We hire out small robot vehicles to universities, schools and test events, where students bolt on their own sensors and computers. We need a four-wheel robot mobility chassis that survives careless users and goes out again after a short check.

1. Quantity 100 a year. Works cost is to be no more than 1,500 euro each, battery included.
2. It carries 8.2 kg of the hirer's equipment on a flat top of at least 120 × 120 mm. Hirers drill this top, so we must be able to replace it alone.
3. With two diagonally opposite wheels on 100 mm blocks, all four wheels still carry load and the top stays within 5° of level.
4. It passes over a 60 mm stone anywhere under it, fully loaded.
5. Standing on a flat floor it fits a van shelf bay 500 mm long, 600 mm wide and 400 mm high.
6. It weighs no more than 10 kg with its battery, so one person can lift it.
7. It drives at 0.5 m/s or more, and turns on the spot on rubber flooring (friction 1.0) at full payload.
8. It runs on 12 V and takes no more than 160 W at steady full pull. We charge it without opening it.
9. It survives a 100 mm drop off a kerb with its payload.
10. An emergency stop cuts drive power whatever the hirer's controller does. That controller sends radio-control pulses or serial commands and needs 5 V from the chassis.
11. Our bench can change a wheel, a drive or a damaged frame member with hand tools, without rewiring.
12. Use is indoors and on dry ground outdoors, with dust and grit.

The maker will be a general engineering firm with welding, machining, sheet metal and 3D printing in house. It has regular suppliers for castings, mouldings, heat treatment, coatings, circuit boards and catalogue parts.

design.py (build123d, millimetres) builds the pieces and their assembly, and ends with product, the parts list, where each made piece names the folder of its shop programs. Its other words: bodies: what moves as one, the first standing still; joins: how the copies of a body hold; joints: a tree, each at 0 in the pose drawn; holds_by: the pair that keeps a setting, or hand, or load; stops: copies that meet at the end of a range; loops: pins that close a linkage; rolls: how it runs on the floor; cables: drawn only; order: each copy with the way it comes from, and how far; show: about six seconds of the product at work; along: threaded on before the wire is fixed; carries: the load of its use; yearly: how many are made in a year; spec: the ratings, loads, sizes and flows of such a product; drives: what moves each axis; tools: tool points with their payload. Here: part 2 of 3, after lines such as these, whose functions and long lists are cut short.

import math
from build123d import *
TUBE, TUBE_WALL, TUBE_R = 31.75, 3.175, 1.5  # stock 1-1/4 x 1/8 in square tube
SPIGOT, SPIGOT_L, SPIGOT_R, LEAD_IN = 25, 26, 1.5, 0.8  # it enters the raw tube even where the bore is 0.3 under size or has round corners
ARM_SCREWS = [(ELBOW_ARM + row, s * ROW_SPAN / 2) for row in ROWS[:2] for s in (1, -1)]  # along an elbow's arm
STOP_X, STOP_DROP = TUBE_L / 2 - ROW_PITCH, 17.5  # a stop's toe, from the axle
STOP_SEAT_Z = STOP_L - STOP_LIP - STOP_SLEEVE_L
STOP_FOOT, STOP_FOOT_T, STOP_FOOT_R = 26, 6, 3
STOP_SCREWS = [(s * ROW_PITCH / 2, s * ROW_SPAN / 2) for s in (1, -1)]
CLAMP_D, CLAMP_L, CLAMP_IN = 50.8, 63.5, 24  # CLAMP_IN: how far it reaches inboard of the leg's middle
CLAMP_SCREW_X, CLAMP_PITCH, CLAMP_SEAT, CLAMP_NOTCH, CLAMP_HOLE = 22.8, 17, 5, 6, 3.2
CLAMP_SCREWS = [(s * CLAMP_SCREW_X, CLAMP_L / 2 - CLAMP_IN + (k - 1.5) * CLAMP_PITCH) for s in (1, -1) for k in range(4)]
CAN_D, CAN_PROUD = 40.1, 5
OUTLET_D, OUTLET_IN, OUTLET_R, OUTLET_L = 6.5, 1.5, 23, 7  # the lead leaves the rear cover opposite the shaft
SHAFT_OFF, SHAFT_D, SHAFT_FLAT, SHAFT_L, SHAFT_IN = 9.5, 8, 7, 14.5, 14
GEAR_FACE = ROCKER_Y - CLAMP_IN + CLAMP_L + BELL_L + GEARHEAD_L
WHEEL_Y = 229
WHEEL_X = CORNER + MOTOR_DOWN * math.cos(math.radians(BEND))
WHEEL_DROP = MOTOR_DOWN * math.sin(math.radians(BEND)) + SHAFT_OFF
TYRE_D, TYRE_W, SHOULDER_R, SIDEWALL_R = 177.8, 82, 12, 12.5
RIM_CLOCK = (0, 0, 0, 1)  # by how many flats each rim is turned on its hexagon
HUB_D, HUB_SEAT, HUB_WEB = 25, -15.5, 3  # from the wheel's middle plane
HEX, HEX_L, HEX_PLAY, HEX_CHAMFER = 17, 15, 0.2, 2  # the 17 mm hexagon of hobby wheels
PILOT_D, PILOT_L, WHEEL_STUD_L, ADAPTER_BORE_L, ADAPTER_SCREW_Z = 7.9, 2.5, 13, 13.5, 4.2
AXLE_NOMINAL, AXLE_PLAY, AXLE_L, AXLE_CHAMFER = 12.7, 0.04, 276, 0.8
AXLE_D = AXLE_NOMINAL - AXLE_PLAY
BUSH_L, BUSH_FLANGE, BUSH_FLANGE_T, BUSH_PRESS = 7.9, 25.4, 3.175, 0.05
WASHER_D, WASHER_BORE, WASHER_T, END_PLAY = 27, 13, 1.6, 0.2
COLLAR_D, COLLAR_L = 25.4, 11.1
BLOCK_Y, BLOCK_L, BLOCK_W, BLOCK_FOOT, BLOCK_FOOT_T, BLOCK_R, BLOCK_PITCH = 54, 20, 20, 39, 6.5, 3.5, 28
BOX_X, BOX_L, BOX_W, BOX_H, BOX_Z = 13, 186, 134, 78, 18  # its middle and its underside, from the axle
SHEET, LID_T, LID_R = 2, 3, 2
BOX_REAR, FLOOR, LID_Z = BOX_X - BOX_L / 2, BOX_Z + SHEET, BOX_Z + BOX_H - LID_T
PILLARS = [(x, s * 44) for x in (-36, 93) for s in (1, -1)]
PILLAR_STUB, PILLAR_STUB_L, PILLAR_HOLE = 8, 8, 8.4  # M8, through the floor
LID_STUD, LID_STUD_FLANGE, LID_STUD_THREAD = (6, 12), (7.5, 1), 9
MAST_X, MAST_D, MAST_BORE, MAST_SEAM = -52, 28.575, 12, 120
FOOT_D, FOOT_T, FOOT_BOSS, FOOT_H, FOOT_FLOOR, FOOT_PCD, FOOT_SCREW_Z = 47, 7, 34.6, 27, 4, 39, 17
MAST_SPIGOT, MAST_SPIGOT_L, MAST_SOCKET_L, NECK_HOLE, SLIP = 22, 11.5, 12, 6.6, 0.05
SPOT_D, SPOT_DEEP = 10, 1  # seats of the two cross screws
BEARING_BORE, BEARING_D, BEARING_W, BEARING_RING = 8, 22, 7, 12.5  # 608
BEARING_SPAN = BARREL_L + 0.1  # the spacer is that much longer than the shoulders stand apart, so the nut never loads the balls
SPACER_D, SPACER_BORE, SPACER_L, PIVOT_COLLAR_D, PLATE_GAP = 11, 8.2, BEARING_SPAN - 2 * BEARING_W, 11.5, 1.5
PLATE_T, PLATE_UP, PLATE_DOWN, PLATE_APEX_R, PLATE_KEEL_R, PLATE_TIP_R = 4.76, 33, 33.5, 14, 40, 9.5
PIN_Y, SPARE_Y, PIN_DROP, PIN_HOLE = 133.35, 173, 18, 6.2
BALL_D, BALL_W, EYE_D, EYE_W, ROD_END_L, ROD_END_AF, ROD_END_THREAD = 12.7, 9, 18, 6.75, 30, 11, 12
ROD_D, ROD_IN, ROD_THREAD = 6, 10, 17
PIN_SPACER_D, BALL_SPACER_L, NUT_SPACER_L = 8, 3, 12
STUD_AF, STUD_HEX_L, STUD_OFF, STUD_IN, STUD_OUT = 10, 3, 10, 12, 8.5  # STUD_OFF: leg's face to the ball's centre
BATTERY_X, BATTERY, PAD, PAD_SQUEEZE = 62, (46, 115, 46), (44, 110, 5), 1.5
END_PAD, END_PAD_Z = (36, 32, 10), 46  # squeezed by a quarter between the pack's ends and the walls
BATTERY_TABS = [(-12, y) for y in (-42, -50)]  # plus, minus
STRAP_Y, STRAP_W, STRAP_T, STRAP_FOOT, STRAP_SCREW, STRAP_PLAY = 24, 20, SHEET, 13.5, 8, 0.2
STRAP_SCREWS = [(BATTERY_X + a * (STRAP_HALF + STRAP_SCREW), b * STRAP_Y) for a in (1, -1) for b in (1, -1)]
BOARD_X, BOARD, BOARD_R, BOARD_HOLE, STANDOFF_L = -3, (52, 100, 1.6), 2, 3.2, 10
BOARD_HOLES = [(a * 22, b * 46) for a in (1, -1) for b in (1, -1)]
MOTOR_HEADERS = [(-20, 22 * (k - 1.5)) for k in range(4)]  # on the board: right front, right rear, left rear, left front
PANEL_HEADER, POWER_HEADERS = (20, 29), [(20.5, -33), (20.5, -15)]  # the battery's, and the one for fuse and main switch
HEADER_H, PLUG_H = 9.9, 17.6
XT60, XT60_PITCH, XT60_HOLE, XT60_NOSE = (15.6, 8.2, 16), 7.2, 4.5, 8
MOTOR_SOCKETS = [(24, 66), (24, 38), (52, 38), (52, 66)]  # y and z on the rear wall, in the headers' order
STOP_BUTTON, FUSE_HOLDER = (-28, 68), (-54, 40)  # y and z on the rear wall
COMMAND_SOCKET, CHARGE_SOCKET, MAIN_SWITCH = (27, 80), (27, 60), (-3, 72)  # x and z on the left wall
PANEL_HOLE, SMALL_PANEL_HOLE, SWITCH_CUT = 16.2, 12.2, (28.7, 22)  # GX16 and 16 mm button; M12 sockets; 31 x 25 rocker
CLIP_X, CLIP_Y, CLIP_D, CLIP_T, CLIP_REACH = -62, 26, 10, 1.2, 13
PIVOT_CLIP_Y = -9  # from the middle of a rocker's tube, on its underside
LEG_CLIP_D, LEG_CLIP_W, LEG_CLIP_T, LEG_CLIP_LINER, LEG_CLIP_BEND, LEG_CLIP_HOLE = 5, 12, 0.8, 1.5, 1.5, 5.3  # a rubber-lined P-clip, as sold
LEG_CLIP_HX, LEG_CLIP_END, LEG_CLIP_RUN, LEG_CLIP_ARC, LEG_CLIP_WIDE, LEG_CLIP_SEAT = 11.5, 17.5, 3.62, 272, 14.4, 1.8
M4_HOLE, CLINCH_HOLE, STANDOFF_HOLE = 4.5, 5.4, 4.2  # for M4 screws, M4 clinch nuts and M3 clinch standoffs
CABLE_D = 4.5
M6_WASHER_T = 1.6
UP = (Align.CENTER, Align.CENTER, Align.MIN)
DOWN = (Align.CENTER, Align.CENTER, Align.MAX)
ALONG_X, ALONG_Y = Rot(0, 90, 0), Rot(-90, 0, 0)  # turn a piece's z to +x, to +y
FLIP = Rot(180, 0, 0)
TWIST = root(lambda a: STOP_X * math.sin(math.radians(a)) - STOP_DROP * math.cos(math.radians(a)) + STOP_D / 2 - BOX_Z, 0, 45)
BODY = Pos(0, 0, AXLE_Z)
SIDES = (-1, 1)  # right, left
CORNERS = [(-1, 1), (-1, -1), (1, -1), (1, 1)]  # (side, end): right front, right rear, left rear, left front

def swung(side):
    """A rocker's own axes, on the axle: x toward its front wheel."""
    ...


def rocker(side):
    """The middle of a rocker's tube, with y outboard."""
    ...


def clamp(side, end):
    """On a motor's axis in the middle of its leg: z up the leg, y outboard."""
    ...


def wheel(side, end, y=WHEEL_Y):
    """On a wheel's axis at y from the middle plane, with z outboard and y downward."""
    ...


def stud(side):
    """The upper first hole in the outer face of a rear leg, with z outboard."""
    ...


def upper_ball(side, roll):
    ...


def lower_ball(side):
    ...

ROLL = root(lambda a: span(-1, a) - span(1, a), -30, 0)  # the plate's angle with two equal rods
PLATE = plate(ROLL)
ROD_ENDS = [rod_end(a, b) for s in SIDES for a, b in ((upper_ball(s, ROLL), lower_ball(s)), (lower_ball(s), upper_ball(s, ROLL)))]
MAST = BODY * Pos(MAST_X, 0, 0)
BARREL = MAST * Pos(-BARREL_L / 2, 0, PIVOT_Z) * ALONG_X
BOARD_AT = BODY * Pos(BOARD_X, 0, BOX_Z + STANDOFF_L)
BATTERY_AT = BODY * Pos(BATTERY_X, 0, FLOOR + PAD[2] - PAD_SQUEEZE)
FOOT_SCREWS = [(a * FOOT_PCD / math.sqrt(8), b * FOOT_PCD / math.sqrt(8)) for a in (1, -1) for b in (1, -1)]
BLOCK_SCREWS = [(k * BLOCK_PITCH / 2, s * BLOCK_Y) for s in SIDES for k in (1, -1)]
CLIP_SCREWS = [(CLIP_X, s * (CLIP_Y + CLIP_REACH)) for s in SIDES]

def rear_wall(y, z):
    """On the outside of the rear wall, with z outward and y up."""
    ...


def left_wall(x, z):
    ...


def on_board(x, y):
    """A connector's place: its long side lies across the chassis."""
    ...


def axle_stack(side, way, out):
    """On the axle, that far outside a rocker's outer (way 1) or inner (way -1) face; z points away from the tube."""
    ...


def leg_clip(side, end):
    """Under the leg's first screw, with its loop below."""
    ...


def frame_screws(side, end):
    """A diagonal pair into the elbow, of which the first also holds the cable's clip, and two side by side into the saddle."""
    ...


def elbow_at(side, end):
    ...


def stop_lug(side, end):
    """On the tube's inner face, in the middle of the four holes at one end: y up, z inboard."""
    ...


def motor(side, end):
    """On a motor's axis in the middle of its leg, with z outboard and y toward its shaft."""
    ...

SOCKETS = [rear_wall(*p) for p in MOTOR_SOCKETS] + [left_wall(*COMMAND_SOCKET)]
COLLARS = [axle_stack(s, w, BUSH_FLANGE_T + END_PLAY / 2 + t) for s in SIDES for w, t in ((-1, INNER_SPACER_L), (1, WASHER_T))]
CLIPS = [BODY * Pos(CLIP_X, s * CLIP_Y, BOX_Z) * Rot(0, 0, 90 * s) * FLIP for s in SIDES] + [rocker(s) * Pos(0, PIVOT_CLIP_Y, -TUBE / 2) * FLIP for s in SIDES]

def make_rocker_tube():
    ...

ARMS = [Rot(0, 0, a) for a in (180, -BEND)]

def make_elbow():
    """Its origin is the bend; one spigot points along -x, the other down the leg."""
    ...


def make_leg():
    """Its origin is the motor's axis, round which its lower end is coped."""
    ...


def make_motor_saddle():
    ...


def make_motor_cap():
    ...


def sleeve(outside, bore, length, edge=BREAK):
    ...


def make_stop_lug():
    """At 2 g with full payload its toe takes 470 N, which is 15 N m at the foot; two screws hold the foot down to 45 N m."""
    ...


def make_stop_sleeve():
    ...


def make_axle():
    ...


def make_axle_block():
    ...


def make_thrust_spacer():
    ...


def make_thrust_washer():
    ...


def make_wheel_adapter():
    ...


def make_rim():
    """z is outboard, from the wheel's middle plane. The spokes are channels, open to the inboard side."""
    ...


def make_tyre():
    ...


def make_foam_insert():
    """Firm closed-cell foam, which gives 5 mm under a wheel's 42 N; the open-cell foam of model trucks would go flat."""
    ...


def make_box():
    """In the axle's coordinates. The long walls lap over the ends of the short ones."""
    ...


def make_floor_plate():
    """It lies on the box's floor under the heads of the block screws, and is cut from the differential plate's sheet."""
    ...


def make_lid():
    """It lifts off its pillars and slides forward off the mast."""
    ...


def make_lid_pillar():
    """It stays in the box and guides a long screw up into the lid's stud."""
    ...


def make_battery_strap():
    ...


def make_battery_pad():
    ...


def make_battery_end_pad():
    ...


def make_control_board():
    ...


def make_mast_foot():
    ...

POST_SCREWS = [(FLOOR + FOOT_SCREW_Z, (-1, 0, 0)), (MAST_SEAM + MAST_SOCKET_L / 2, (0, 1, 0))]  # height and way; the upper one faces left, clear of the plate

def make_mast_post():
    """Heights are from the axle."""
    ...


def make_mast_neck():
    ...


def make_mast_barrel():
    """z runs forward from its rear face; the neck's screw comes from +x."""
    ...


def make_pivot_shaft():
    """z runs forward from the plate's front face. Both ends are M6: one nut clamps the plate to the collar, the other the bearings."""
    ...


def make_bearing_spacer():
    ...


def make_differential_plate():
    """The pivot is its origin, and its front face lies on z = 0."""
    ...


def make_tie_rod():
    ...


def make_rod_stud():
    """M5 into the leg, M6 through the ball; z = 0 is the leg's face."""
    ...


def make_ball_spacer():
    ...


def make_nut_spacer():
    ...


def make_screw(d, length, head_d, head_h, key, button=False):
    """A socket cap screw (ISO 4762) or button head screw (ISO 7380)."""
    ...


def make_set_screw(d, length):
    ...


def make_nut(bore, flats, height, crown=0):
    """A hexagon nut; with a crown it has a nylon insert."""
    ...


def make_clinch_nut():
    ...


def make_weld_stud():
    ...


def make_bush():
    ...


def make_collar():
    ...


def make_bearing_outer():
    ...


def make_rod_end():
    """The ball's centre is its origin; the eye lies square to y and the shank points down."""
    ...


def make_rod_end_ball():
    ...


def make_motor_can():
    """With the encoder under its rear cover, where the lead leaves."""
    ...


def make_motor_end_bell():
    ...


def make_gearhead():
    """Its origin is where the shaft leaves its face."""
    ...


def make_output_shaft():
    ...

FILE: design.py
def make_leg_clip_band():
    r, b = LEG_CLIP_D / 2 + LEG_CLIP_LINER + LEG_CLIP_T / 2, LEG_CLIP_BEND + LEG_CLIP_T / 2  # to the middle of the band: the loop, the upper leg's bend
    zl, zu = r + LEG_CLIP_T / 2, 1.5 * LEG_CLIP_T + 0.2
    fall = math.asin((zl - zu - b) / (r + b))
    xb = (r + b) * math.cos(fall)
    deg = math.degrees(fall)
    with BuildPart() as band:
        with BuildLine(Plane.XZ) as path:
            Line((LEG_CLIP_END, LEG_CLIP_T / 2), (0, LEG_CLIP_T / 2))
            CenterArc((0, zl), r, -90, -270 - deg)
            CenterArc((xb, zu + b), b, 180 - deg, 90 + deg)
            Line((xb, zu), (LEG_CLIP_END, zu))
        with BuildSketch(Plane(origin=(LEG_CLIP_END, 0, LEG_CLIP_T / 2), x_dir=(0, 1, 0), z_dir=(-1, 0, 0))):
            Rectangle(LEG_CLIP_W, LEG_CLIP_T)
        sweep(path=path.line)
        with Locations((LEG_CLIP_HX, 0)):
            Cylinder(LEG_CLIP_HOLE / 2, 10, mode=Mode.SUBTRACT)
        fillet(band.edges().filter_by(Axis.Z).group_by(Axis.X)[-1], 0.4 * LEG_CLIP_W)  # the legs' rounded ends
    return band.part


def make_leg_clip_liner():
    r = LEG_CLIP_D / 2 + LEG_CLIP_LINER  # the band's inside
    zl = r + LEG_CLIP_T
    with BuildPart() as liner:
        with BuildSketch(Plane.YZ) as channel:  # a channel that grips the band's edges
            with Locations((0, (LEG_CLIP_T + LEG_CLIP_LINER - 0.8) / 2)):
                Rectangle(LEG_CLIP_WIDE, LEG_CLIP_T + LEG_CLIP_LINER + 0.8)
            with Locations((0, LEG_CLIP_T / 2)):
                Rectangle(LEG_CLIP_W + 0.1, LEG_CLIP_T + 0.1, mode=Mode.SUBTRACT)
            with Locations((0, -0.5)):
                Rectangle(LEG_CLIP_W - 4, 1.2, mode=Mode.SUBTRACT)
        extrude(amount=LEG_CLIP_RUN)
        revolve(channel.sketch, axis=Axis((0, 0, zl), (0, 1, 0)), revolution_arc=LEG_CLIP_ARC)
        split(bisect_by=Plane.XY)  # the screw presses the lips flat on the face below
    return liner.part


def make_cable_clip():
    r = CLIP_D / 2 + CLIP_T
    with BuildPart() as clip:
        with BuildSketch(Plane.XZ):
            with Locations((0, r)):
                Circle(r)
            Rectangle(CLIP_REACH + 5, 2 * CLIP_T, align=Align.MIN)
            with Locations((0, r)):
                Circle(CLIP_D / 2, mode=Mode.SUBTRACT)
        extrude(amount=5, both=True)
        with Locations((CLIP_REACH, 0)):
            Hole(2.2)
    return clip.part


def make_battery():
    with BuildPart() as pack:
        Box(*BATTERY, align=UP)
        fillet(pack.edges().filter_by(Axis.Y), 8)
        with Locations(*[(x, y, BATTERY[2]) for x, y in BATTERY_TABS]):
            Box(6, 6, 4, align=UP)  # where the leads leave
    return pack.part


def make_panel_socket():
    """GX16, put in from inside; z = 0 is the wall's outer face."""
    with BuildPart() as socket:
        with Locations((0, 0, -SHEET)):
            Cylinder(9.5, 2.5, align=DOWN)
            Cylinder(8, 7.5, align=DOWN)
            Cylinder(8, 11.5, align=UP)
            with Locations((0, 0, 1)):
                Cylinder(6.6, 11, align=UP, mode=Mode.SUBTRACT)
                with Locations((0, 6.6)):
                    Box(2.2, 1.2, 11, align=UP, mode=Mode.SUBTRACT)  # keyway
            with BuildSketch(Plane.XY.offset(-SHEET - 7.5)):  # solder cups
                Circle(0.6)
                with PolarLocations(3.8, 5):
                    Circle(0.6)
        extrude(amount=-4.5)
    return socket.part


def make_cable_plug():
    """GX16, plugged in; z = 0 is the wall's outer face."""
    with BuildPart() as plug:
        with BuildSketch(Plane.XZ):
            Polygon((0, -1), (6.45, -1), (6.45, 9.5), (8, 9.5), (8, 2.5), (9.5, 2.5), (9.5, 13), (8.5, 13), (8.5, 27), (5.5, 30), (5.5, 38), (2.5, 38), (2.5, 34), (0, 34), align=None)
        revolve(axis=Axis.Z)
        with Locations((0, 6.3, -1)):
            Box(1.8, 1.2, 10.5, align=UP)  # key
        with Locations((-7, 0, 34.5), (7, 0, 34.5)):
            Box(4, 5, 5)  # ears of the cable clamp
    return plug.part


def make_stop_button_body():
    with BuildPart() as body:
        Cylinder(10, 5, align=UP)
        fillet(body.edges().group_by(Axis.Z)[-1], 1.2)
        Cylinder(8, 9.5, align=DOWN)
        Cylinder(7, 28, align=DOWN)  # contact block
        Cylinder(6.7, 5, align=UP, mode=Mode.SUBTRACT)
        with Locations((-3.5, 0, -28), (3.5, 0, -28)):
            Box(0.5, 2.8, 6, align=DOWN)
    return body.part


def make_stop_button_head():
    with BuildPart() as head:
        with Locations((0, 0, 13)):
            Cylinder(15, 14, align=UP)
        fillet(head.edges().group_by(Axis.Z)[-1], 7)
        with Locations((0, 0, 4)):
            Cylinder(6.6, 10, align=UP)
    return head.part


def make_switch_housing():
    with BuildPart() as housing:
        with BuildSketch():
            RectangleRounded(31, 25, 1)
        extrude(amount=2.2)
        Box(SWITCH_CUT[0] - 0.3, SWITCH_CUT[1] - 0.3, 17, align=DOWN)
        with BuildSketch(Plane.XZ):  # snap wedges
            end = SWITCH_CUT[0] / 2 - 0.2
            Polygon((end, -SHEET), (end + 0.75, -SHEET - 0.5), (end, -11), align=None)
            mirror(about=Plane.YZ)
        extrude(amount=5, both=True)
        with Locations((0, 0, -5.6)):
            Box(26.2, 20.3, 10, align=UP, mode=Mode.SUBTRACT)
        with Locations((0, 0, 1.1)):
            Cylinder(0.65, 21.2, rotation=(90, 0, 0), mode=Mode.SUBTRACT)
        with Locations((0, 0, -17), (10, 0, -17)):
            Box(0.8, 6.3, 9, align=DOWN)
    return housing.part


def make_switch_key():
    with BuildPart() as key:
        with BuildSketch(Plane.XZ):
            Circle(12.9)
            Polygon((0, 1.4), (-13, 3.2), (-13, -2), (13, -2), (13, 3.2), align=None, mode=Mode.INTERSECT)
        extrude(amount=10, both=True)
        Cylinder(0.6, 21.1, rotation=(90, 0, 0))
    return key.part


def make_charge_socket():
    with BuildPart() as socket:
        Cylinder(6, 14, align=DOWN)
        Cylinder(6.9, 2, align=UP)
        with BuildSketch(Plane.XY.offset(2)):
            Circle(3.15)
            Circle(1.2, mode=Mode.SUBTRACT)
        extrude(amount=-10, mode=Mode.SUBTRACT)
        with Locations((0, 0, -14), (0, 4, -14)):
            Box(2.2, 0.4, 4.5, align=DOWN)
    return socket.part


def make_fuse_holder():
    with BuildPart() as holder:
        Cylinder(7.5, 3, align=UP)
        Cylinder(6, 10, align=UP)  # the cap, which holds the fuse
        Cylinder(6, 12, align=DOWN)
        Cylinder(4.2, 38, align=DOWN)
        with Locations((0, 4.2, -22), (0, 4.2, -35)):
            Box(4.8, 2.4, 3)  # terminals
    return holder.part


def make_header(columns):
    """Micro-Fit 3.0, upright, two rows."""
    with BuildPart() as header:
        Box(3 * columns + 3.65, 7.4, HEADER_H, align=UP)
        with Locations((0, 0, 2.5)):
            Box(3 * columns + 0.1, 5.7, HEADER_H, align=UP, mode=Mode.SUBTRACT)
        with BuildSketch(Plane.YZ):  # the catch, which also keys the plug
            Polygon((3.7, HEADER_H - 3), (4.5, HEADER_H - 3), (3.7, HEADER_H - 0.5), align=None)
        extrude(amount=0.7, both=True)
    return header.part


def make_header_plug(columns):
    with BuildPart() as plug:
        with Locations((0, 0, 2.5)):
            Box(3 * columns, 5.6, HEADER_H, align=UP)
        with Locations((0, 0, HEADER_H)):
            Box(3 * columns + 0.85, 6.9, PLUG_H - HEADER_H, align=UP)
        with BuildSketch(Plane.YZ):  # latch
            hook = HEADER_H - 3.1
            Polygon((3, PLUG_H), (3, PLUG_H - 1), (4.6, PLUG_H - 1), (4.6, hook), (3.9, hook), (4.6, hook - 1.6), (5.4, hook - 1.6), (5.4, PLUG_H), align=None)
        extrude(amount=1.7, both=True)
    return plug.part


def xt60(grow=0.0):
    """The keyed outline of an XT60 connector: the end with the minus pole is chamfered."""
    with BuildSketch() as outline:
        Rectangle(XT60[0] + 2 * grow, XT60[1] + 2 * grow)
        chamfer(outline.vertices().group_by(Axis.X)[0], 2.3)
    return outline.sketch


def make_power_header():
    outside, inside = xt60(), xt60(-0.8)
    with BuildPart() as header:
        extrude(outside, XT60[2])
        extrude(Pos(0, 0, XT60[2] - XT60_NOSE) * inside, XT60_NOSE, mode=Mode.SUBTRACT)
    return header.part


def make_power_plug():
    outside, nose = xt60(), xt60(-0.785)  # it holds by friction
    with BuildPart() as plug:
        extrude(Pos(0, 0, XT60[2] - XT60_NOSE) * nose, XT60_NOSE)
        extrude(Pos(0, 0, XT60[2]) * outside, XT60_NOSE)
    return plug.part


if __name__ == "__main__":
    tube, elbow, leg, saddle, cap = make_rocker_tube(), make_elbow(), make_leg(), make_motor_saddle(), make_motor_cap()
    lug, stop, band, liner = make_stop_lug(), make_stop_sleeve(), make_leg_clip_band(), make_leg_clip_liner()
    can, bell, gearhead, output = make_motor_can(), make_motor_end_bell(), make_gearhead(), make_output_shaft()
    adapter, rim, tyre, foam = make_wheel_adapter(), make_rim(), make_tyre(), make_foam_insert()
    block, bush, spacer, thrust, collar = make_axle_block(), make_bush(), make_thrust_spacer(), make_thrust_washer(), make_collar()
    pillar, weld_stud, strap, clinch, standoff = make_lid_pillar(), make_weld_stud(), make_battery_strap(), make_clinch_nut(), sleeve(STANDOFF_HOLE, 3, STANDOFF_L, 0)
    outer_ring, inner_ring, washer = make_bearing_outer(), sleeve(BEARING_RING, BEARING_BORE, BEARING_W, 0), sleeve(12, 6.4, M6_WASHER_T, 0)
    rod, eye, ball, rod_stud, ball_spacer, nut_spacer = make_tie_rod(), make_rod_end(), make_rod_end_ball(), make_rod_stud(), make_ball_spacer(), make_nut_spacer()
    frame_screw, short_screw = (make_screw(5, n, 9.5, 2.75, 3, True) for n in (12, 8))
    box_screw, board_screw = make_screw(4, 8, 7.6, 2.2, 2.5, True), make_screw(3, 6, 5.7, 1.65, 2, True)
    clamp_screw, stop_screw, pin_screw = make_screw(3, 10, 5.5, 3, 2.5), make_screw(5, 20, 8.5, 5, 4), make_screw(6, 45, 10, 6, 5)
    collar_screw, block_screw, hub_screw = make_set_screw(6, 6), make_set_screw(4, 10), make_set_screw(5, 5)
    lock_nut, jam_nut, wide_washer = make_nut(6, 10, 5.2, crown=1.8), make_nut(6, 10, 5.2), sleeve(18, 6.4, M6_WASHER_T, 0)
    socket, socket_nut, plug, small_nut, clip = make_panel_socket(), make_nut(16, 18, 2), make_cable_plug(), make_nut(12, 14, 3), make_cable_clip()
    header, header_plug, power_header, power_plug = make_header(3), make_header_plug(3), make_power_header(), make_power_plug()
    lid_screw, pillar_nut, end_pad = make_screw(4, 75, 7, 4, 3), make_nut(PILLAR_STUB, 13, 4), make_battery_end_pad()
    axle_r = AXLE_D / 2
    adapters = [wheel(*c) * Pos(0, 0, HUB_SEAT - HEX_L) for c in CORNERS]
    tyres = [swung(s) * Pos(e * WHEEL_X, s * WHEEL_Y, -WHEEL_DROP) * ALONG_Y for s, e in CORNERS]
    pins = [PLATE * Pos(s * PIN_Y, -PIN_DROP) for s in SIDES]
    bearings = [BARREL, BARREL * Pos(0, 0, BEARING_SPAN - BEARING_W)]
    pivot_ends = [PLATE * Pos(0, 0, -PLATE_T) * FLIP, PLATE * Pos(0, 0, PLATE_GAP + BEARING_SPAN)]
    assembly = Compound(children=[
        BODY * make_box(),  # Box-1
        BODY * Pos(0, 0, LID_Z) * make_lid(),  # Lid-1
        BODY * ALONG_Y * make_axle(),  # Axle-1
        *[BODY * Pos(0, s * BLOCK_Y) * block for s in SIDES],  # Axle block
        *[BODY * Pos(0, s * BLOCK_Y, axle_r + 10) * block_screw for s in SIDES],  # Block set screw
        BODY * Pos(0, 0, FLOOR) * make_floor_plate(),  # Floor plate-1
        *[BODY * Pos(x, y, FLOOR + PLATE_T) * frame_screw for x, y in BLOCK_SCREWS],  # Block screw
        *[place * collar for place in COLLARS],  # Collar
        *[place * Pos(-axle_r - 6, 0, COLLAR_L / 2) * Rot(0, -90, 0) * collar_screw for place in COLLARS],  # Collar screw
        *[axle_stack(s, -1, BUSH_FLANGE_T + END_PLAY / 2) * spacer for s in SIDES],  # Thrust spacer
        *[axle_stack(s, 1, BUSH_FLANGE_T + END_PLAY / 2) * thrust for s in SIDES],  # Thrust washer
        *[rocker(s) * tube for s in SIDES],  # Rocker tube
        *[rocker(s) * Pos(0, w * TUBE / 2) * Rot(-90 * w, 0, 0) * bush for s in SIDES for w in (-1, 1)],  # Bush
        *[elbow_at(*c) * elbow for c in CORNERS],  # Elbow
        *[clamp(*c) * leg for c in CORNERS],  # Leg
        *[clamp(*c) * saddle for c in CORNERS],  # Motor saddle
        *[clamp(*c) * Rot(0, 180, 0) * cap for c in CORNERS],  # Motor cap
        *[place * frame_screw for c in CORNERS for place in frame_screws(*c)],  # Frame screw
        *[leg_clip(*c) * band for c in CORNERS],  # Leg clip band
        *[leg_clip(*c) * liner for c in CORNERS],  # Leg clip liner
        *[clamp(*c) * Pos(x, y, -CLAMP_SEAT) * FLIP * clamp_screw for c in CORNERS for x, y in CLAMP_SCREWS],  # Clamp screw
        *[stop_lug(*c) * lug for c in CORNERS],  # Stop lug
        *[stop_lug(*c) * Pos(0, -STOP_DROP, STOP_SEAT_Z) * stop for c in CORNERS],  # Stop sleeve
        *[stop_lug(*c) * Pos(x, y, STOP_FOOT_T) * stop_screw for c in CORNERS for x, y in STOP_SCREWS],  # Stop screw
        *[motor(*c) * can for c in CORNERS],  # Motor can
        *[motor(*c) * Pos(0, 0, CLAMP_L - CLAMP_IN) * bell for c in CORNERS],  # Motor end bell
        *[wheel(*c, GEAR_FACE) * gearhead for c in CORNERS],  # Gearhead
        *[wheel(*c, GEAR_FACE) * output for c in CORNERS],  # Output shaft
        *[place * adapter for place in adapters],  # Wheel adapter
        *[place * Pos(0, SHAFT_FLAT - SHAFT_D / 2 + 5, ADAPTER_SCREW_Z) * ALONG_Y * hub_screw for place in adapters],  # Adapter screw
        *[wheel(*c) * Rot(0, 0, 60 * k) * rim for c, k in zip(CORNERS, RIM_CLOCK)],  # Rim
        *[wheel(*c) * Pos(0, 0, HUB_SEAT + HUB_WEB) * wide_washer for c in CORNERS],  # Wheel washer
        *[wheel(*c) * Pos(0, 0, HUB_SEAT + HUB_WEB + M6_WASHER_T) * lock_nut for c in CORNERS],  # Wheel nut
        *[place * tyre for place in tyres],  # Tyre
        *[place * foam for place in tyres],  # Foam insert
        MAST * Pos(0, 0, FLOOR) * make_mast_foot(),  # Mast foot-1
        MAST * make_mast_post(),  # Mast post-1
        MAST * Pos(0, 0, MAST_SEAM) * make_mast_neck(),  # Mast neck-1
        BARREL * make_mast_barrel(),  # Mast barrel-1
        MAST * Pos(0, 0, MAST_SEAM + MAST_SOCKET_L) * FLIP * make_screw(6, 16, 10, 6, 5),  # Barrel screw-1
        *[MAST * Plane((0, 0, z), z_dir=out).offset(d / 2 - SPOT_DEEP).location * short_screw for d, (z, out) in zip((FOOT_BOSS, MAST_D), POST_SCREWS)],  # Mast screw
        *[MAST * Pos(x, y, BOX_Z) * FLIP * box_screw for x, y in FOOT_SCREWS],  # Foot screw
        *[place * outer_ring for place in bearings],  # Bearing outer ring
        *[place * inner_ring for place in bearings],  # Bearing inner ring
        BARREL * Pos(0, 0, BEARING_W) * make_bearing_spacer(),  # Bearing spacer-1
        PLATE * make_pivot_shaft(),  # Pivot shaft-1
        PLATE * make_differential_plate(),  # Differential plate-1
        *[place * washer for place in pivot_ends],  # Pivot washer
        *[place * Pos(0, 0, M6_WASHER_T) * lock_nut for place in pivot_ends],  # Pivot nut
        *[place * Pos(0, 0, -PLATE_T - 2 * BALL_SPACER_L - BALL_W) * FLIP * pin_screw for place in pins],  # Rod screw
        *[place * Pos(0, 0, -PLATE_T - BALL_SPACER_L - k * (BALL_SPACER_L + BALL_W)) * ball_spacer for place in pins for k in (0, 1)],  # Ball spacer
        *[place * nut_spacer for place in pins],  # Nut spacer
        *[place * Pos(0, 0, NUT_SPACER_L) * lock_nut for place in pins],  # Rod screw nut
        *[stud(s) * rod_stud for s in SIDES],  # Rod stud
        *[lower_ball(s) * Pos(0, 0, BALL_W / 2) * lock_nut for s in SIDES],  # Stud nut
        *[place * eye for place in ROD_ENDS],  # Rod end
        *[place * ball for s in SIDES for place in (upper_ball(s, ROLL), lower_ball(s))],  # Rod end ball
        *[place * Pos(0, 0, ROD_IN - ROD_END_L) * FLIP * rod for place in ROD_ENDS[::2]],  # Tie rod
        *[place * Pos(0, 0, -ROD_END_L) * FLIP * jam_nut for place in ROD_ENDS],  # Jam nut
        *[BODY * Pos(x, y, LID_Z) * FLIP * weld_stud for x, y in PILLARS],  # Weld stud
        *[BODY * Pos(x, y, FLOOR) * pillar for x, y in PILLARS],  # Lid pillar
        *[BODY * Pos(x, y, BOX_Z) * FLIP * pillar_nut for x, y in PILLARS],  # Pillar nut
        *[BODY * Pos(x, y, FLOOR - PILLAR_STUB_L) * FLIP * lid_screw for x, y in PILLARS],  # Lid screw
        BODY * Pos(BATTERY_X, 0, FLOOR) * make_battery_pad(),  # Battery pad-1
        *[BODY * Pos(BATTERY_X, s * (BOX_W / 2 - SHEET), END_PAD_Z) * Rot(90 * s, 0, 0) * end_pad for s in SIDES],  # Battery end pad
        BATTERY_AT * make_battery(),  # Battery-1
        *[BODY * Pos(BATTERY_X, s * STRAP_Y, FLOOR) * strap for s in SIDES],  # Battery strap
        *[BODY * Pos(x, y, FLOOR + STRAP_T) * box_screw for x, y in STRAP_SCREWS],  # Strap screw
        *[BODY * Pos(x, y, BOX_Z) * FLIP * clinch for x, y in STRAP_SCREWS],  # Clinch nut
        *[BODY * Pos(x, y, FLOOR) * clinch for x, y in CLIP_SCREWS],  # Clinch nut
        *[place * clip for place in CLIPS],  # Cable clip
        *[place * Pos(CLIP_REACH, 0, 2 * CLIP_T) * box_screw for place in CLIPS],  # Clip screw
        *[BODY * Pos(BOARD_X + x, y, BOX_Z) * standoff for x, y in BOARD_HOLES],  # Standoff
        BOARD_AT * make_control_board(),  # Control board-1
        *[BOARD_AT * Pos(x, y, BOARD[2]) * board_screw for x, y in BOARD_HOLES],  # Board screw
        *[on_board(*p) * header for p in MOTOR_HEADERS],  # Motor header
        *[on_board(*p) * header_plug for p in MOTOR_HEADERS],  # Motor header plug
        on_board(*PANEL_HEADER) * make_header(5),  # Panel header-1
        on_board(*PANEL_HEADER) * make_header_plug(5),  # Panel header plug-1
        *[on_board(*p) * power_header for p in POWER_HEADERS],  # Power header
        *[on_board(*p) * power_plug for p in POWER_HEADERS],  # Power plug
        *[place * socket for place in SOCKETS],  # Panel socket
        *[place * socket_nut for place in SOCKETS],  # Socket nut
        *[place * plug for place in SOCKETS[:4]],  # Cable plug
        rear_wall(*STOP_BUTTON) * make_stop_button_body(),  # Stop button body-1
        rear_wall(*STOP_BUTTON) * make_stop_button_head(),  # Stop button head-1
        rear_wall(*STOP_BUTTON) * Pos(0, 0, -SHEET) * FLIP * make_nut(16, 18, 4),  # Stop button nut-1
        rear_wall(*FUSE_HOLDER) * make_fuse_holder(),  # Fuse holder-1
        left_wall(*CHARGE_SOCKET) * make_charge_socket(),  # Charge socket-1
        *[place * Pos(0, 0, -SHEET) * FLIP * small_nut for place in (rear_wall(*FUSE_HOLDER), left_wall(*CHARGE_SOCKET))],  # Panel nut
        left_wall(*MAIN_SWITCH) * make_switch_housing(),  # Main switch housing-1
        left_wall(*MAIN_SWITCH) * Pos(0, 0, 1.1) * Rot(0, -8, 0) * make_switch_key(),  # Main switch key-1
    ])


# ---- The product
SIDE_NAMES = {-1: "right", 1: "left"}
WHEELS = [f"{SIDE_NAMES[s]} {'front' if e > 0 else 'rear'} wheel" for s, e in CORNERS]
GEARMOTOR = "gear motor 52 mm, 12 V brushed, 65.5:1 spur, hardened 8 mm shaft, 65 rpm, 3.2 N m at 3.3 A, with encoder and six-core lead"
LEG_CLIP = "P-clip 5 mm, band 12 wide, rubber-lined steel, M5"
ROD_END = "female rod end M6, hexagon shank, bore 6, 6.8 kN"
STOP_NAME = "one-piece emergency stop switch, 16 mm, latching, 1 NC, 24 V 3 A"
SWITCH_NAME = "snap-in rocker switch, on-off, 12 V 20 A"
ALU, SHEET_ALU, STAINLESS, ACETAL = "aluminium 6061-T6", "aluminium 5052-H32", "stainless steel 303", "acetal (POM)"
SHAFT_STEEL, RUBBER = "stainless steel 420", "rubber NR"


def point(place, *at):
    return [round(v, 4) for v in (place * Pos(*at)).position]


def way(place, *along):
    return [round(v, 6) for v in ((place * Pos(*along)).position - place.position).normalized()]


def copies(piece, *numbers):
    return [f"{piece}-{n}" for n in numbers]


def made(name, material, finish, **more):
    return {name: {"folder": name.lower().replace(" ", "_"), "material": material, "finish": finish, **more}}


def bought(name, sold_as, material=None, finish=None, grams=None, **more):
    known = {"material": material, "finish": finish, "grams": grams}
    return {name: {"bought": sold_as, **{k: v for k, v in known.items() if v}, **more}}


def thread(male, d, pitch, start, end):
    return {"male": male, "d": d, "pitch": pitch, "from": list(start), "to": list(end)}


def put(names, place, *along, travel=30):
    """A step of assembly: these copies come in from that way, in the axes of place."""
    return {"put": [names] if isinstance(names, str) else names, "from": way(place, *along), "travel": travel}


def corners_of(side):
    return [(n, end) for n, (s, end) in enumerate(CORNERS, 1) if s == side]


def rocker_steps(side, k):
    """A whole rocker with its two drives, built on the bench. Each motor comes with its lead and plug, which is laid into the open clips."""
    at = rocker(side)
    steps = [{"put": [f"Rocker tube-{k}"]}, put(f"Bush-{2 * k - 1}", at, 0, -1, 0), put(f"Bush-{2 * k}", at, 0, 1, 0)]
    for n, end in corners_of(side):
        down = clamp(side, end)
        steps += [put(f"Elbow-{n}", at, side * end, 0, 0, travel=40), put(f"Stop lug-{n}", at, 0, -1, 0), put(copies("Stop screw", 2 * n - 1, 2 * n), at, 0, -1, 0, travel=55)]
        steps += [put(f"Stop sleeve-{n}", at, 0, -1, 0), put(f"Leg-{n}", down, 0, 0, -1, travel=40), put(f"Motor saddle-{n}", down, 0, 0, -1)]
        steps += [put(copies("Frame screw", *range(4 * n - 2, 4 * n + 1)), at, 0, -1, 0)]
        steps += [put([f"{p}-{n}" for p in ("Motor can", "Motor end bell", "Gearhead", "Output shaft")], down, 0, 0, -1, travel=50), put(f"Motor cap-{n}", down, 0, 0, -1)]
        steps += [put(copies("Clamp screw", *range(8 * n - 7, 8 * n + 1)), down, 0, 0, -1), put(f"Wheel adapter-{n}", at, 0, 1, 0), put(f"Adapter screw-{n}", at, 0, 0, -1, travel=15)]
        steps += [put([f"Leg clip band-{n}", f"Leg clip liner-{n}"], at, 0, -1, 0), put(f"Frame screw-{4 * n - 3}", at, 0, -1, 0)]
    return steps + [put(f"Rod stud-{k}", at, 0, 1, 0), put(f"Cable clip-{k + 2}", at, 0, 0, -1), put(f"Clip screw-{k + 2}", at, 0, 0, -1)]


def side_steps(side, k):
    """Collars, washers, rocker, tie rod and wheels of one side."""
    inner, outer, rod = 2 * k - 1, 2 * k, ROD_ENDS[2 * k - 2]
    steps = [put(f"Collar-{inner}", BODY, 0, side, 0, travel=80), put(f"Collar screw-{inner}", COLLARS[inner - 1], -1, 0, 0, travel=12), put(f"Thrust spacer-{k}", BODY, 0, side, 0, travel=70)]
    steps += [{"group": f"{SIDE_NAMES[side]} rocker", "steps": rocker_steps(side, k)}, put(f"@{SIDE_NAMES[side]} rocker", BODY, 0, side, 0, travel=100)]
    steps += [put(f"Thrust washer-{k}", BODY, 0, side, 0), put(f"Collar-{outer}", BODY, 0, side, 0), put(f"Collar screw-{outer}", COLLARS[outer - 1], -1, 0, 0, travel=12)]
    ends = [put(f"Jam nut-{inner}", rod, 0, 0, 1), put(f"Jam nut-{outer}", rod, 0, 0, -1)]
    ends += [put([f"Rod end-{n}", f"Rod end ball-{n}"], rod, 0, 0, z) for n, z in ((inner, 1), (outer, -1))]
    steps += [{"group": f"tie rod {k}", "steps": [{"put": [f"Tie rod-{k}"]}, *ends]}, put(f"@tie rod {k}", BODY, 0, side, 0), put(f"Stud nut-{k}", BODY, 0, side, 0, travel=15)]
    steps += [put(f"Ball spacer-{inner}", PLATE, 0, 1, 0), put(f"Ball spacer-{outer}", PLATE, 0, 0, -1), put(f"Rod screw-{k}", PLATE, 0, 0, -1, travel=55)]
    steps += [put(f"Nut spacer-{k}", PLATE, 0, 0, 1, travel=35), put(f"Rod screw nut-{k}", PLATE, 0, 0, 1)]
    for n, end in corners_of(side):
        shod = [{"put": [f"Tyre-{n}"]}, put(f"Foam insert-{n}", BODY, 0, side, 0, travel=90), put(f"Rim-{n}", BODY, 0, side, 0, travel=80)]
        steps += [{"group": f"wheel {n}", "steps": shod}, put(f"@wheel {n}", BODY, 0, side, 0, travel=60), *[put(f"Wheel {p}-{n}", BODY, 0, side, 0, travel=70) for p in ("washer", "nut")]]
    return steps


def rocker_copies(side, k):
    names = [f"{p}-{k}" for p in ("Rocker tube", "Rod stud", "Stud nut")] + copies("Bush", 2 * k - 1, 2 * k) + [f"Rod end ball-{2 * k}", f"Cable clip-{k + 2}", f"Clip screw-{k + 2}"]
    for n, _ in corners_of(side):
        names += [f"{p}-{n}" for p in ("Elbow", "Stop lug", "Stop sleeve", "Leg", "Leg clip band", "Leg clip liner", "Motor saddle", "Motor cap", "Motor can", "Motor end bell", "Gearhead")]
        names += [f"{p}-{m}" for p, each in (("Stop screw", 2), ("Frame screw", 4), ("Clamp screw", 8)) for m in range(each * (n - 1) + 1, each * n + 1)]
    return names


def run(body, place, *stations):
    """Points of a cable, each (x, y, z, and its heading) in the axes of place."""
    return [[body, point(place, *s[:3]), way(place, *s[3:])] for s in stations]


def wire(d, colour, *stations):
    return {"d": d, "finish": f"{colour} rubber", "through": run("frame", BODY, *stations)}


def motor_cable(side, end, y, z):
    """From the motor's rear cover through the leg's clip, under the tube to the clip at the pivot, in a slack loop to the box and round to its plug."""
    body, e, lane = f"{SIDE_NAMES[side]} rocker", side * end, CABLE_D / 2 + 0.1
    outlet, loop = (0, -OUTLET_R, OUTLET_IN - CLAMP_IN - CAN_PROUD), LEG_CLIP_D / 2 + LEG_CLIP_LINER + LEG_CLIP_T
    under = -TUBE / 2 - CLIP_D / 2 - CLIP_T
    through = run(body, motor(side, end), (*outlet, 0, -1, 0), (-e * 27.5, outlet[1] - 9, outlet[2] + 6, -e, 1.4, 0.2))
    through += run(body, leg_clip(side, end), *[(0, -e * along, loop, 0, e, 0) for along in (7, -7)])
    through += run(body, rocker(side), (e * 19, PIVOT_CLIP_Y + 20, under, -e, 0, 0), *[(e * lane, PIVOT_CLIP_Y + along, under, 0, -1, 0) for along in (5, -5)])
    clip_y, clip_z = side * CLIP_Y, BOX_Z - CLIP_D / 2 - CLIP_T - end * lane
    back, low = BOX_REAR - 38, clip_z - 8 - 2 * end
    through += run("frame", BODY, (2 * end - 6, side * (42 - 4 * end), -26 - 6 * end, -0.5, -side, 0.2), (CLIP_X + 5, clip_y, clip_z, -1, 0, 0), (CLIP_X - 5, clip_y, clip_z, -1, 0, 0))
    swing = (z - low) / 2
    through += run("frame", BODY, (back, y, low, -1, 0, 0), (back - swing, y, z - swing, 0, 0, 1), (back, y, z, 1, 0, 0), (back + 4, y, z, 1, 0, 0))
    return {"d": CABLE_D, "finish": "black rubber", "through": through}


PLUG_TOP, POWER_TOP = [BOX_Z + STANDOFF_L + BOARD[2] + high for high in (PLUG_H, XT60[2] + XT60_NOSE)]
TAB_Z = FLOOR + PAD[2] - PAD_SQUEEZE + BATTERY[2] + 2
PIGTAIL_WAYS = [  # between mast and pillar
    [(-40, 13, 78, 0.9, -0.7, 0.3), (-26, -18, 88, 0.4, -1.6, -0.4)],
    [(-48, 21, 50, 0.7, -0.1, 1.1), (-34, 7, 66, 0.6, -0.9, 0.4)],
    [(-47, 42, 50, 0.5, -0.9, 1.1), (-35, 24, 67, 1.3, -1.2, 0.2)],
    [(-50, 44, 69, 0.9, -1.1, 0.6), (-31, 33, 66, 1.5, 0.1, -0.9)],
]


def down_to(header, dy=0.0, dx=0.0, top=PLUG_TOP):
    x, y = BOARD_X + header[0] + dx, header[1] + dy
    return (x, y, top + 5, 0, 0, -1), (x, y, top, 0, 0, -1)


def pigtail(socket, stations, header):
    """From a motor's socket to its plug on the board."""
    return wire(CABLE_D, "grey", (BOX_REAR + 14, *socket, 1, 0, 0), *stations, *down_to(header))


def power_pin(header, pole):
    return down_to(POWER_HEADERS[header], pole * XT60_PITCH / 2, top=POWER_TOP)


def drive(distance, twist, seconds):
    turn = math.degrees(distance / (TYRE_D / 2))
    return {"move": {"roll": distance, WHEELS[1]: turn, WHEELS[3]: turn, "right rocker": twist}, "seconds": seconds}


PLUS_TAB, MINUS_TAB = [(BATTERY_X + x, y, TAB_Z) for x, y in BATTERY_TABS]
FUSE_IN, FUSE_OUT = [(BOX_REAR + deep, FUSE_HOLDER[0], FUSE_HOLDER[1] + 5.4) for deep in (35, 22)]
SWITCH_IN, SWITCH_OUT = [(MAIN_SWITCH[0] - dx, BOX_W / 2 - 26, MAIN_SWITCH[1]) for dx in (10, 0)]
CHARGE_PLUS, CHARGE_MINUS = [(CHARGE_SOCKET[0], BOX_W / 2 - 18.5, CHARGE_SOCKET[1] + dz) for dz in (0, 4)]
BOARD_COPIES = [*copies("Motor header", 1, 2, 3, 4), "Panel header-1", *copies("Power header", 1, 2)]
PLUG_COPIES = [*copies("Motor header plug", 1, 2, 3, 4), "Panel header plug-1", *copies("Power plug", 1, 2)]
ELBOW_THREADS = [thread(False, 5, 0.8, *[point(arm, *hole, z * SPIGOT / 2) for z in (1, -1)]) for arm in ARMS for hole in ARM_SCREWS]

product = {
    "name": "Four-wheel rocker chassis (GEARS three-hole frame)",

    "yearly": 100,
    "pieces": {
        **made("Rocker tube", ALU, "aluminium"),
        **made("Elbow", ALU, "aluminium", threads=ELBOW_THREADS),
        **made("Leg", ALU, "aluminium"),
        **made("Motor saddle", ALU, "aluminium"),
        **made("Motor cap", ALU, "aluminium"),
        **made("Stop lug", ALU, "aluminium"),
        **made("Stop sleeve", RUBBER, "black rubber"),  # 80 Shore A
        **made("Axle", SHAFT_STEEL, "stainless steel"),
        **made("Axle block", ALU, "aluminium"),
        **made("Thrust spacer", ACETAL, "white plastic"),
        **made("Thrust washer", ACETAL, "grey plastic"),
        **made("Wheel adapter", STAINLESS, "stainless steel"),
        **made("Foam insert", "foam", "grey foam"),
        **made("Box", SHEET_ALU, "#4a4a4c paint"),
        **made("Lid", SHEET_ALU, "#4a4a4c paint"),
        **made("Lid pillar", ALU, "aluminium", threads=[thread(True, PILLAR_STUB, 1.25, (0, 0, -SHEET), (0, 0, -PILLAR_STUB_L))]),
        **made("Floor plate", ALU, "aluminium"),
        **made("Battery strap", SHEET_ALU, "aluminium"),
        **made("Battery pad", "foam", "black foam"),
        **made("Battery end pad", "foam", "black foam"),
        **made("Control board", "FR4", "green"),
        **made("Mast foot", ALU, "aluminium"),
        **made("Mast post", ALU, "aluminium"),
        **made("Mast neck", ALU, "aluminium"),
        **made("Mast barrel", ALU, "aluminium"),
        **made("Pivot shaft", SHAFT_STEEL, "stainless steel"),
        **made("Bearing spacer", ALU, "aluminium"),
        **made("Differential plate", ALU, "#a992b0 anodised aluminium"),
        **made("Tie rod", STAINLESS, "#74767a steel"),
        **made("Rod stud", STAINLESS, "stainless steel", threads=[thread(True, 5, 0.8, (0, 0, -2), (0, 0, -STUD_IN))]),
        **made("Ball spacer", STAINLESS, "stainless steel"),
        **made("Nut spacer", STAINLESS, "stainless steel"),
        **bought("Motor can", GEARMOTOR, "steel", "#c9a010 paint", 300),
        **bought("Motor end bell", GEARMOTOR, "zinc", "aluminium", 60),
        **bought("Gearhead", GEARMOTOR, "steel", "#c9a010 paint", 170),
        **bought("Output shaft", GEARMOTOR, "steel", "steel", 11),  # to yield at no less than 900 MPa
        **bought("Rim", "monster-truck rim 3.2 in, 56 wide, chromed, for a 17 mm hexagon", "ABS", "chrome", 52),
        **bought("Tyre", "monster-truck tyre 178 x 82 for a 3.2 in rim, chevron tread", RUBBER, "#333333 rubber", 276),
        **bought("Bush", "flanged sintered bush 1/2 x 5/8 x 5/16 in, SAE 841", "sintered bronze", "bronze", 10),
        **bought("Collar", "set-screw shaft collar 1/2 in, 1 x 7/16 in", "stainless steel 303", "stainless steel", 31, threads=[thread(False, 6, 1, (-COLLAR_D / 2, 0, COLLAR_L / 2), (-AXLE_NOMINAL / 2, 0, COLLAR_L / 2))]),
        **bought("Bearing outer ring", "BEARING 608", finish="blackened steel"),
        **bought("Bearing inner ring", "BEARING 608"),
        **bought("Rod end", ROD_END, "steel", "zinc steel", 20, threads=[thread(False, 6, 1, (0, 0, -ROD_END_L), (0, 0, ROD_END_THREAD - ROD_END_L))]),
        **bought("Rod end ball", ROD_END, "bearing steel", "chrome", 5.4),
        **bought("Frame screw", "ISO7380 M5x12", finish="stainless steel"),
        **bought("Block screw", "ISO7380 M5x12", finish="stainless steel"),
        **bought("Mast screw", "ISO7380 M5x8", finish="stainless steel"),
        **{k: v for name in ("Foot screw", "Strap screw", "Clip screw") for k, v in bought(name, "ISO7380 M4x8", finish="stainless steel").items()},
        **bought("Lid screw", "ISO4762 M4x75", finish="stainless steel"),
        **bought("Pillar nut", "ISO4035 M8", finish="stainless steel"),
        **bought("Board screw", "ISO7380 M3x6"),
        **bought("Clamp screw", "ISO4762 M3x10", finish="stainless steel"),
        **bought("Stop screw", "ISO4762 M5x20", finish="stainless steel"),  # tightened to 5 N m
        **bought("Barrel screw", "ISO4762 M6x16", finish="stainless steel"),
        **bought("Rod screw", "ISO4762 M6x45", finish="stainless steel"),
        **bought("Collar screw", "ISO4026 M6x6"),
        **bought("Block set screw", "ISO4026 M4x10"),
        **bought("Adapter screw", "ISO4026 M5x5"),
        **{k: v for name in ("Pivot nut", "Rod screw nut", "Stud nut", "Wheel nut") for k, v in bought(name, "ISO7040 M6", finish="stainless steel").items()},
        **bought("Jam nut", "ISO4032 M6", finish="stainless steel"),
        **bought("Pivot washer", "ISO7089 M6", finish="stainless steel"),
        **bought("Wheel washer", "wide washer M6, 6.4 x 18 x 1.6, ISO 7093", "stainless steel 304", "stainless steel", 2.8),  # it spreads the wheel nut's 1.5 N m over the plastic hub
        **bought("Clinch nut", "CLINCH M4"),
        **bought("Standoff", "STANDOFF M3x10"),
        **bought("Weld stud", "weld stud 6 x 12, tapped M4, ISO 13918 IT, aluminium AlMg3", "aluminium 5052-H32", "aluminium", 0.7, threads=[thread(False, 4, 0.7, (0, 0, LID_STUD[1]), (0, 0, LID_STUD[1] - LID_STUD_THREAD))]),
        **bought("Leg clip band", LEG_CLIP, "zinc steel", "zinc steel", 4.2),
        **bought("Leg clip liner", LEG_CLIP, "rubber", "black rubber", 0.6, flexible=True),
        **bought("Cable clip", "nylon P-clip 10 mm, 10 wide, M4, black", "pa6", "black plastic", 0.85, flexible=True),
        **bought("Battery", "NiMH battery pack 12 V 5 Ah, ten sub-C cells, 30 A, with thermal cut-out and XT60 lead", "steel", "blue plastic", 700),
        **bought("Panel socket", "GX16 panel socket, 6 pins, 5 A", "zinc alloy, nickel plated", "nickel", 11.5, threads=[thread(True, 16, 1, (0, 0, -SHEET), (0, 0, 9.5))]),
        **bought("Socket nut", "panel nut M16 x 1, 18 across flats, 2 thick", "brass, nickel plated", "nickel", 1.4, threads=[thread(False, 16, 1, (0, 0, 0), (0, 0, 2))]),
        **bought("Cable plug", "GX16 cable plug, 6 contacts, 5 A", "zinc alloy, nickel plated", "nickel", 23, threads=[thread(False, 16, 1, (0, 0, 2.5), (0, 0, 9.5))]),
        **bought("Stop button body", STOP_NAME, "pa6", "black plastic", 10, threads=[thread(True, 16, 1, (0, 0, -9.5), (0, 0, -0.5))]),
        **bought("Stop button head", STOP_NAME, "pa6", "red plastic", 6),
        **bought("Stop button nut", "panel nut M16 x 1, 18 across flats, 4 thick", "pa6", "grey plastic", 1.5, threads=[thread(False, 16, 1, (0, 0, 0), (0, 0, 4))]),
        **bought("Main switch housing", SWITCH_NAME, "pa66", "black plastic", 9.4),
        **bought("Main switch key", SWITCH_NAME, "pa66", "black plastic", 3.1),
        **bought("Fuse holder", "panel fuse holder M12 with fuse 20 A 32 V", "bakelite", "black plastic", 9, threads=[thread(True, 12, 1, (0, 0, -12), (0, 0, 0))]),
        **bought("Charge socket", "charging jack 5.5 x 2.5, M12, two tags, 24 V 5 A", "pa6, glass-filled", "black plastic", 2.6, threads=[thread(True, 12, 1, (0, 0, -14), (0, 0, 0))]),
        **bought("Panel nut", "panel nut M12 x 1, 14 across flats, 3 thick", "brass, nickel plated", "nickel", 1.5, threads=[thread(False, 12, 1, (0, 0, 0), (0, 0, 3))]),
        **bought("Motor header", "Micro-Fit 3.0 board header, 6 pins, 5 A", "pa66", "black plastic", 1.2),
        **bought("Motor header plug", "Micro-Fit 3.0 cable plug, 6 contacts, 5 A", "pa66", "black plastic", 1.4),
        **bought("Panel header", "Micro-Fit 3.0 board header, 10 pins, 5 A", "pa66", "black plastic", 1.8),
        **bought("Panel header plug", "Micro-Fit 3.0 cable plug, 10 contacts, 5 A", "pa66", "black plastic", 2.2),
        **bought("Power header", "XT60 board connector, 2 pins, 30 A", "pa66", "yellow plastic", 3.4),
        **bought("Power plug", "XT60 cable plug, 2 contacts, 30 A", "pa66", "yellow plastic", 3.4),
    },
    "bodies": {
        "frame": ["Box-1"],
        **{f"{SIDE_NAMES[s]} rocker": rocker_copies(s, k) for k, s in enumerate(SIDES, 1)},
        **{name: [f"{p}-{n}" for p in ("Output shaft", "Wheel adapter", "Adapter screw", "Rim", "Wheel washer", "Wheel nut", "Tyre", "Foam insert")] for n, name in enumerate(WHEELS, 1)},
        "plate": ["Differential plate-1", "Pivot shaft-1", "Bearing spacer-1", *copies("Ball spacer", 1, 2, 3, 4), *copies("Rod end ball", 1, 3),
                  *[f"{p}-{k}" for p in ("Bearing inner ring", "Pivot washer", "Pivot nut", "Rod screw", "Nut spacer", "Rod screw nut") for k in (1, 2)]],
        **{f"{SIDE_NAMES[s]} rod": [f"Tie rod-{k}", *copies("Rod end", 2 * k - 1, 2 * k), *copies("Jam nut", 2 * k - 1, 2 * k)] for k, s in enumerate(SIDES, 1)},
        "stop button": ["Stop button head-1"],
        "switch key": ["Main switch key-1"],
    },
    # Screws and set screws in tapped holes also have medium thread locker
    "joins": [
        *[[f"Bush-{n}", f"Rocker tube-{(n + 1) // 2}", "press"] for n in range(1, 5)],
        *[[f"Stop sleeve-{n}", f"Stop lug-{n}", "press"] for n in range(1, 5)],
        *[[f"Motor can-{n}", f"{half}-{n}", "clamp"] for n in range(1, 5) for half in ("Motor saddle", "Motor cap")],
        *[[f"Tyre-{n}", f"Rim-{n}", "glue"] for n in range(1, 5)],
        *[[name, "Box-1", "glue"] for name in ("Battery pad-1", *copies("Battery end pad", 1, 2))],
        *[[f"Bearing inner ring-{k}", "Pivot shaft-1", "press"] for k in (1, 2)],
        *[[f"Bearing outer ring-{k}", "Mast barrel-1", "press"] for k in (1, 2)],
        *[[name, "Box-1", "press"] for name in copies("Clinch nut", *range(1, 7)) + copies("Standoff", 1, 2, 3, 4)],
        *[[f"Weld stud-{n}", "Lid-1", "weld"] for n in range(1, 5)],
        *[[name, "Control board-1", "solder"] for name in BOARD_COPIES],
        *[[plug, header, "press" if "Power" in plug else "snap"] for plug, header in zip(PLUG_COPIES, BOARD_COPIES)],  # the XT60 holds by its sprung pins and pulls out by hand
        ["Main switch housing-1", "Box-1", "snap"],
    ],
    "joints": [
        {"name": "right rocker", "type": "hinge", "on": "frame", "moves": "right rocker", "at": point(rocker(-1), 0, 0, 0), "axis": [0, 1, 0], "range": [-2 * TWIST, 0], "holds_by": "load"},
        {"name": "left rocker", "type": "hinge", "on": "frame", "moves": "left rocker", "at": point(rocker(1), 0, 0, 0), "axis": [0, 1, 0], "range": [0, 2 * TWIST], "holds_by": "load"},
        {"name": "differential", "type": "hinge", "on": "frame", "moves": "plate", "at": point(PLATE, 0, 0, 0), "axis": [1, 0, 0], "range": [0, -2 * ROLL], "holds_by": "load"},
        *[{"name": f"{SIDE_NAMES[s]} rod", "type": "ball", "on": "plate", "moves": f"{SIDE_NAMES[s]} rod", "at": point(upper_ball(s, ROLL), 0, 0, 0), "axis": way(ROD_ENDS[s + 1], 0, 0, 1)} for s in SIDES],
        *[{"name": name, "type": "hinge", "on": f"{SIDE_NAMES[c[0]]} rocker", "moves": name, "at": point(wheel(*c, GEAR_FACE), 0, 0, 0), "axis": [0, 1, 0]} for name, c in zip(WHEELS, CORNERS)],
        {"name": "stop button", "type": "slide", "on": "frame", "moves": "stop button", "at": point(rear_wall(*STOP_BUTTON), 0, 0, 27), "axis": [1, 0, 0], "range": [0, 4], "holds_by": ["Stop button body-1", "Stop button head-1"]},
        {"name": "main switch", "type": "hinge", "on": "frame", "moves": "switch key", "at": point(left_wall(*MAIN_SWITCH), 0, 0, 1.1), "axis": [0, 0, 1], "range": [0, 16], "holds_by": ["Main switch housing-1", "Main switch key-1"]},
    ],
    "loops": [{"type": "ball", "between": [f"{SIDE_NAMES[s]} rod", f"{SIDE_NAMES[s]} rocker"], "at": point(lower_ball(s), 0, 0, 0), "axis": [0, 1, 0]} for s in SIDES],
    "stops": [  # each rocker has its own, so that the linkage and the mast take none of the blow
        {"joint": "right rocker", "at": 0, "between": ["Stop sleeve-2", "Box-1"]},
        {"joint": "right rocker", "at": -2 * TWIST, "between": ["Stop sleeve-1", "Box-1"]},
        {"joint": "left rocker", "at": 0, "between": ["Stop sleeve-4", "Box-1"]},
        {"joint": "left rocker", "at": 2 * TWIST, "between": ["Stop sleeve-3", "Box-1"]},
    ],
    # 0.0232 N m/A x 65.5 x 73 % gives 1.11 N m for each ampere above the 0.45 A of no load: rated at the controller's steady limit of 3.0 A, peak at the bridges' limit of 3.6 A.
    "drives": [{"joint": name, "by": [f"Gearhead-{n}", f"Output shaft-{n}"], "rated": 2.8, "peak": 3.5, "speed": 390} for n, name in enumerate(WHEELS, 1)],
    "rolls": {"along": [1, 0, 0], "wheels": [[WHEELS[n - 1], f"Tyre-{n}"] for n in (1, 3)]},
    "tools": [{"on": "Lid-1", "at": point(BODY, BOX_X, 0, BOX_Z + BOX_H), "payload_kg": 8.2}],
    "carries": [{"on": ["Lid-1"], "newtons": 80}],
    # Battery rail, 12 V, 12.1 A steady and 14.6 A peak: the pack plugs into J6; from J8 a loop runs through the 20 A fuse and the main switch; 2 mm2 leads.
    # Charging, 0.5 A from a constant-current charger: jack, panel header 5 and 10, diode D3, 2 A fuse F2, pack. The diode keeps the jack dead and blocks a reversed charger.
    # Motor rail, 12 V: from the battery rail through relay K1 (16 A). The stop button (panel header 1 and 2) cuts its coil and, apart from that, disables the bridges.
    # U6 switches the coil's other end: after a stop it stays open until the button is released, the rail is precharged through R9, and the user arms it again from neutral.
    # Logic rail, 5 V, 0.2 A steady and 1 A at most: switching regulator U5 from the battery rail, behind fuse F1; it feeds controller U6, the encoders and the command socket (panel header 3, 4 and 6 to 9).
    # Motors and encoders: a bridge chip (U1 to U4) and two inputs of U6 each, by headers J1 to J4, a grey pigtail, a rear socket and the motor's own lead (2 x 0.5 and 4 x 0.14 mm2).
    # Each chip makes its own dead time, chops at 3.6 A, shuts off on a short or when hot, and reports its current to U6, which holds it to 3.0 A in steady pull and ramps the braking. At reset the bridges coast.
    "cables": [
        *[motor_cable(*c, *s) for c, s in zip(CORNERS, MOTOR_SOCKETS)],
        *[pigtail(*ends) for ends in zip(MOTOR_SOCKETS, PIGTAIL_WAYS, MOTOR_HEADERS)],
        *[wire(2.8, colour, (x - 3, y, z, -1, 0, 0), (x - 16, y, z + 2, -1, 0.3, 0), *power_pin(0, pole)) for colour, (x, y, z), pole in (("red", PLUS_TAB, 1), ("black", MINUS_TAB, -1))],
        wire(2.8, "red", (*FUSE_IN, 0, 0, 1), (FUSE_IN[0] + 18, FUSE_IN[1] - 2, 70, 1, 0, 0.1), (4, -30, 76, 1, 1, 0), *power_pin(1, -1)),
        wire(2.8, "red", (*FUSE_OUT, 0, 0, 1), (*FUSE_OUT[:2], 62, 0, 0, 1), (FUSE_OUT[0] + 22, FUSE_OUT[1] - 2, 82, 1, 0, 0), (SWITCH_IN[0] + 2, -28, 84, 0, 1, 0), (SWITCH_IN[0], 28, SWITCH_IN[2], 0, 1, 0), (*SWITCH_IN, 0, 1, 0)),
        wire(2.8, "red", (*SWITCH_OUT, 0, -1, 0), (SWITCH_OUT[0], 28, SWITCH_OUT[2], 0, -1, 0), (10, 2, SWITCH_OUT[2], 0.6, -1, 0), *power_pin(1, 1)),
        *[wire(1.6, colour, (*tag, 0, -1, 0), *down_to(PANEL_HEADER, 6, dx)) for colour, tag, dx in (("red", CHARGE_PLUS, -1.5), ("black", CHARGE_MINUS, 1.5))],
        *[wire(1.6, "yellow", (BOX_REAR + 34, STOP_BUTTON[0] + dy, STOP_BUTTON[1], 1, 0, 0), (-14, STOP_BUTTON[0] + 6 + dy, 64, 1, 0.5, 0), (9, 12 + dy, 64, 0.6, 1, 0), *down_to(PANEL_HEADER, dy / 2.4 - 4.5, -1.5)) for dy in (-3.5, 3.5)],
        wire(3.5, "grey", (COMMAND_SOCKET[0], BOX_W / 2 - 14, COMMAND_SOCKET[1], 0, -1, 0), (COMMAND_SOCKET[0] - 4, 37, COMMAND_SOCKET[1] - 5, -0.4, -1, -0.7), *down_to(PANEL_HEADER, 1)),
    ],
    "order": [
        {"put": ["Box-1"]},
        put(copies("Clinch nut", 1, 2, 3, 4) + copies("Standoff", 1, 2, 3, 4), BODY, 0, 0, -1),
        put(copies("Clinch nut", 5, 6), BODY, 0, 0, 1, travel=90),
        {"group": "axle", "steps": [{"put": ["Axle-1"]}, *[put(f"Axle block-{k}", BODY, 0, s, 0, travel=110) for k, s in enumerate(SIDES, 1)]]},
        put("@axle", BODY, 0, 0, -1),
        put("Floor plate-1", BODY, 0, 0, 1, travel=90),
        put(copies("Block screw", 1, 2, 3, 4) + copies("Block set screw", 1, 2), BODY, 0, 0, 1, travel=90),
        put(copies("Panel socket", 1, 2, 3, 4), BODY, 1, 0, 0, travel=20),
        put(copies("Socket nut", 1, 2, 3, 4), BODY, -1, 0, 0),
        put("Panel socket-5", BODY, 0, -1, 0, travel=20),
        put("Socket nut-5", BODY, 0, 1, 0),
        put(["Stop button body-1", "Stop button head-1"], BODY, -1, 0, 0, travel=45),
        put("Fuse holder-1", BODY, -1, 0, 0, travel=45),
        put(["Stop button nut-1", "Panel nut-1"], BODY, 1, 0, 0, travel=45),
        {"group": "mast", "steps": [{"put": ["Mast foot-1"]}, put("Mast post-1", BODY, 0, 0, 1), put("Mast screw-1", BODY, -1, 0, 0)]},
        {"put": ["@mast"], "path": [[0, 0, 6], [22, 0, 0], [0, 0, 84]]},  # its foot passes over the floor plate and under the box's tongue
        put(copies("Foot screw", 1, 2, 3, 4), BODY, 0, 0, -1),
        put(copies("Lid pillar", 1, 2, 3, 4), BODY, 0, 0, 1, travel=90),
        put(copies("Pillar nut", 1, 2, 3, 4), BODY, 0, 0, -1),
        {"group": "board", "steps": [{"put": ["Control board-1"]}, put(BOARD_COPIES, BODY, 0, 0, 1)]},
        put("@board", BODY, 0, 0, 1, travel=80),
        put(copies("Board screw", 1, 2, 3, 4), BODY, 0, 0, 1, travel=80),
        put("Charge socket-1", BODY, 0, 1, 0),
        put("Panel nut-2", BODY, 0, -1, 0, travel=20),
        put(["Main switch housing-1", "Main switch key-1"], BODY, 0, 1, 0, travel=35),
        put([name for name in PLUG_COPIES if name != "Power plug-1"], BODY, 0, 0, 1, travel=70),
        put("Battery pad-1", BODY, 0, 0, 1, travel=80),
        *[put(f"Battery end pad-{k}", BODY, 0, -s, 0) for k, s in enumerate(SIDES, 1)],
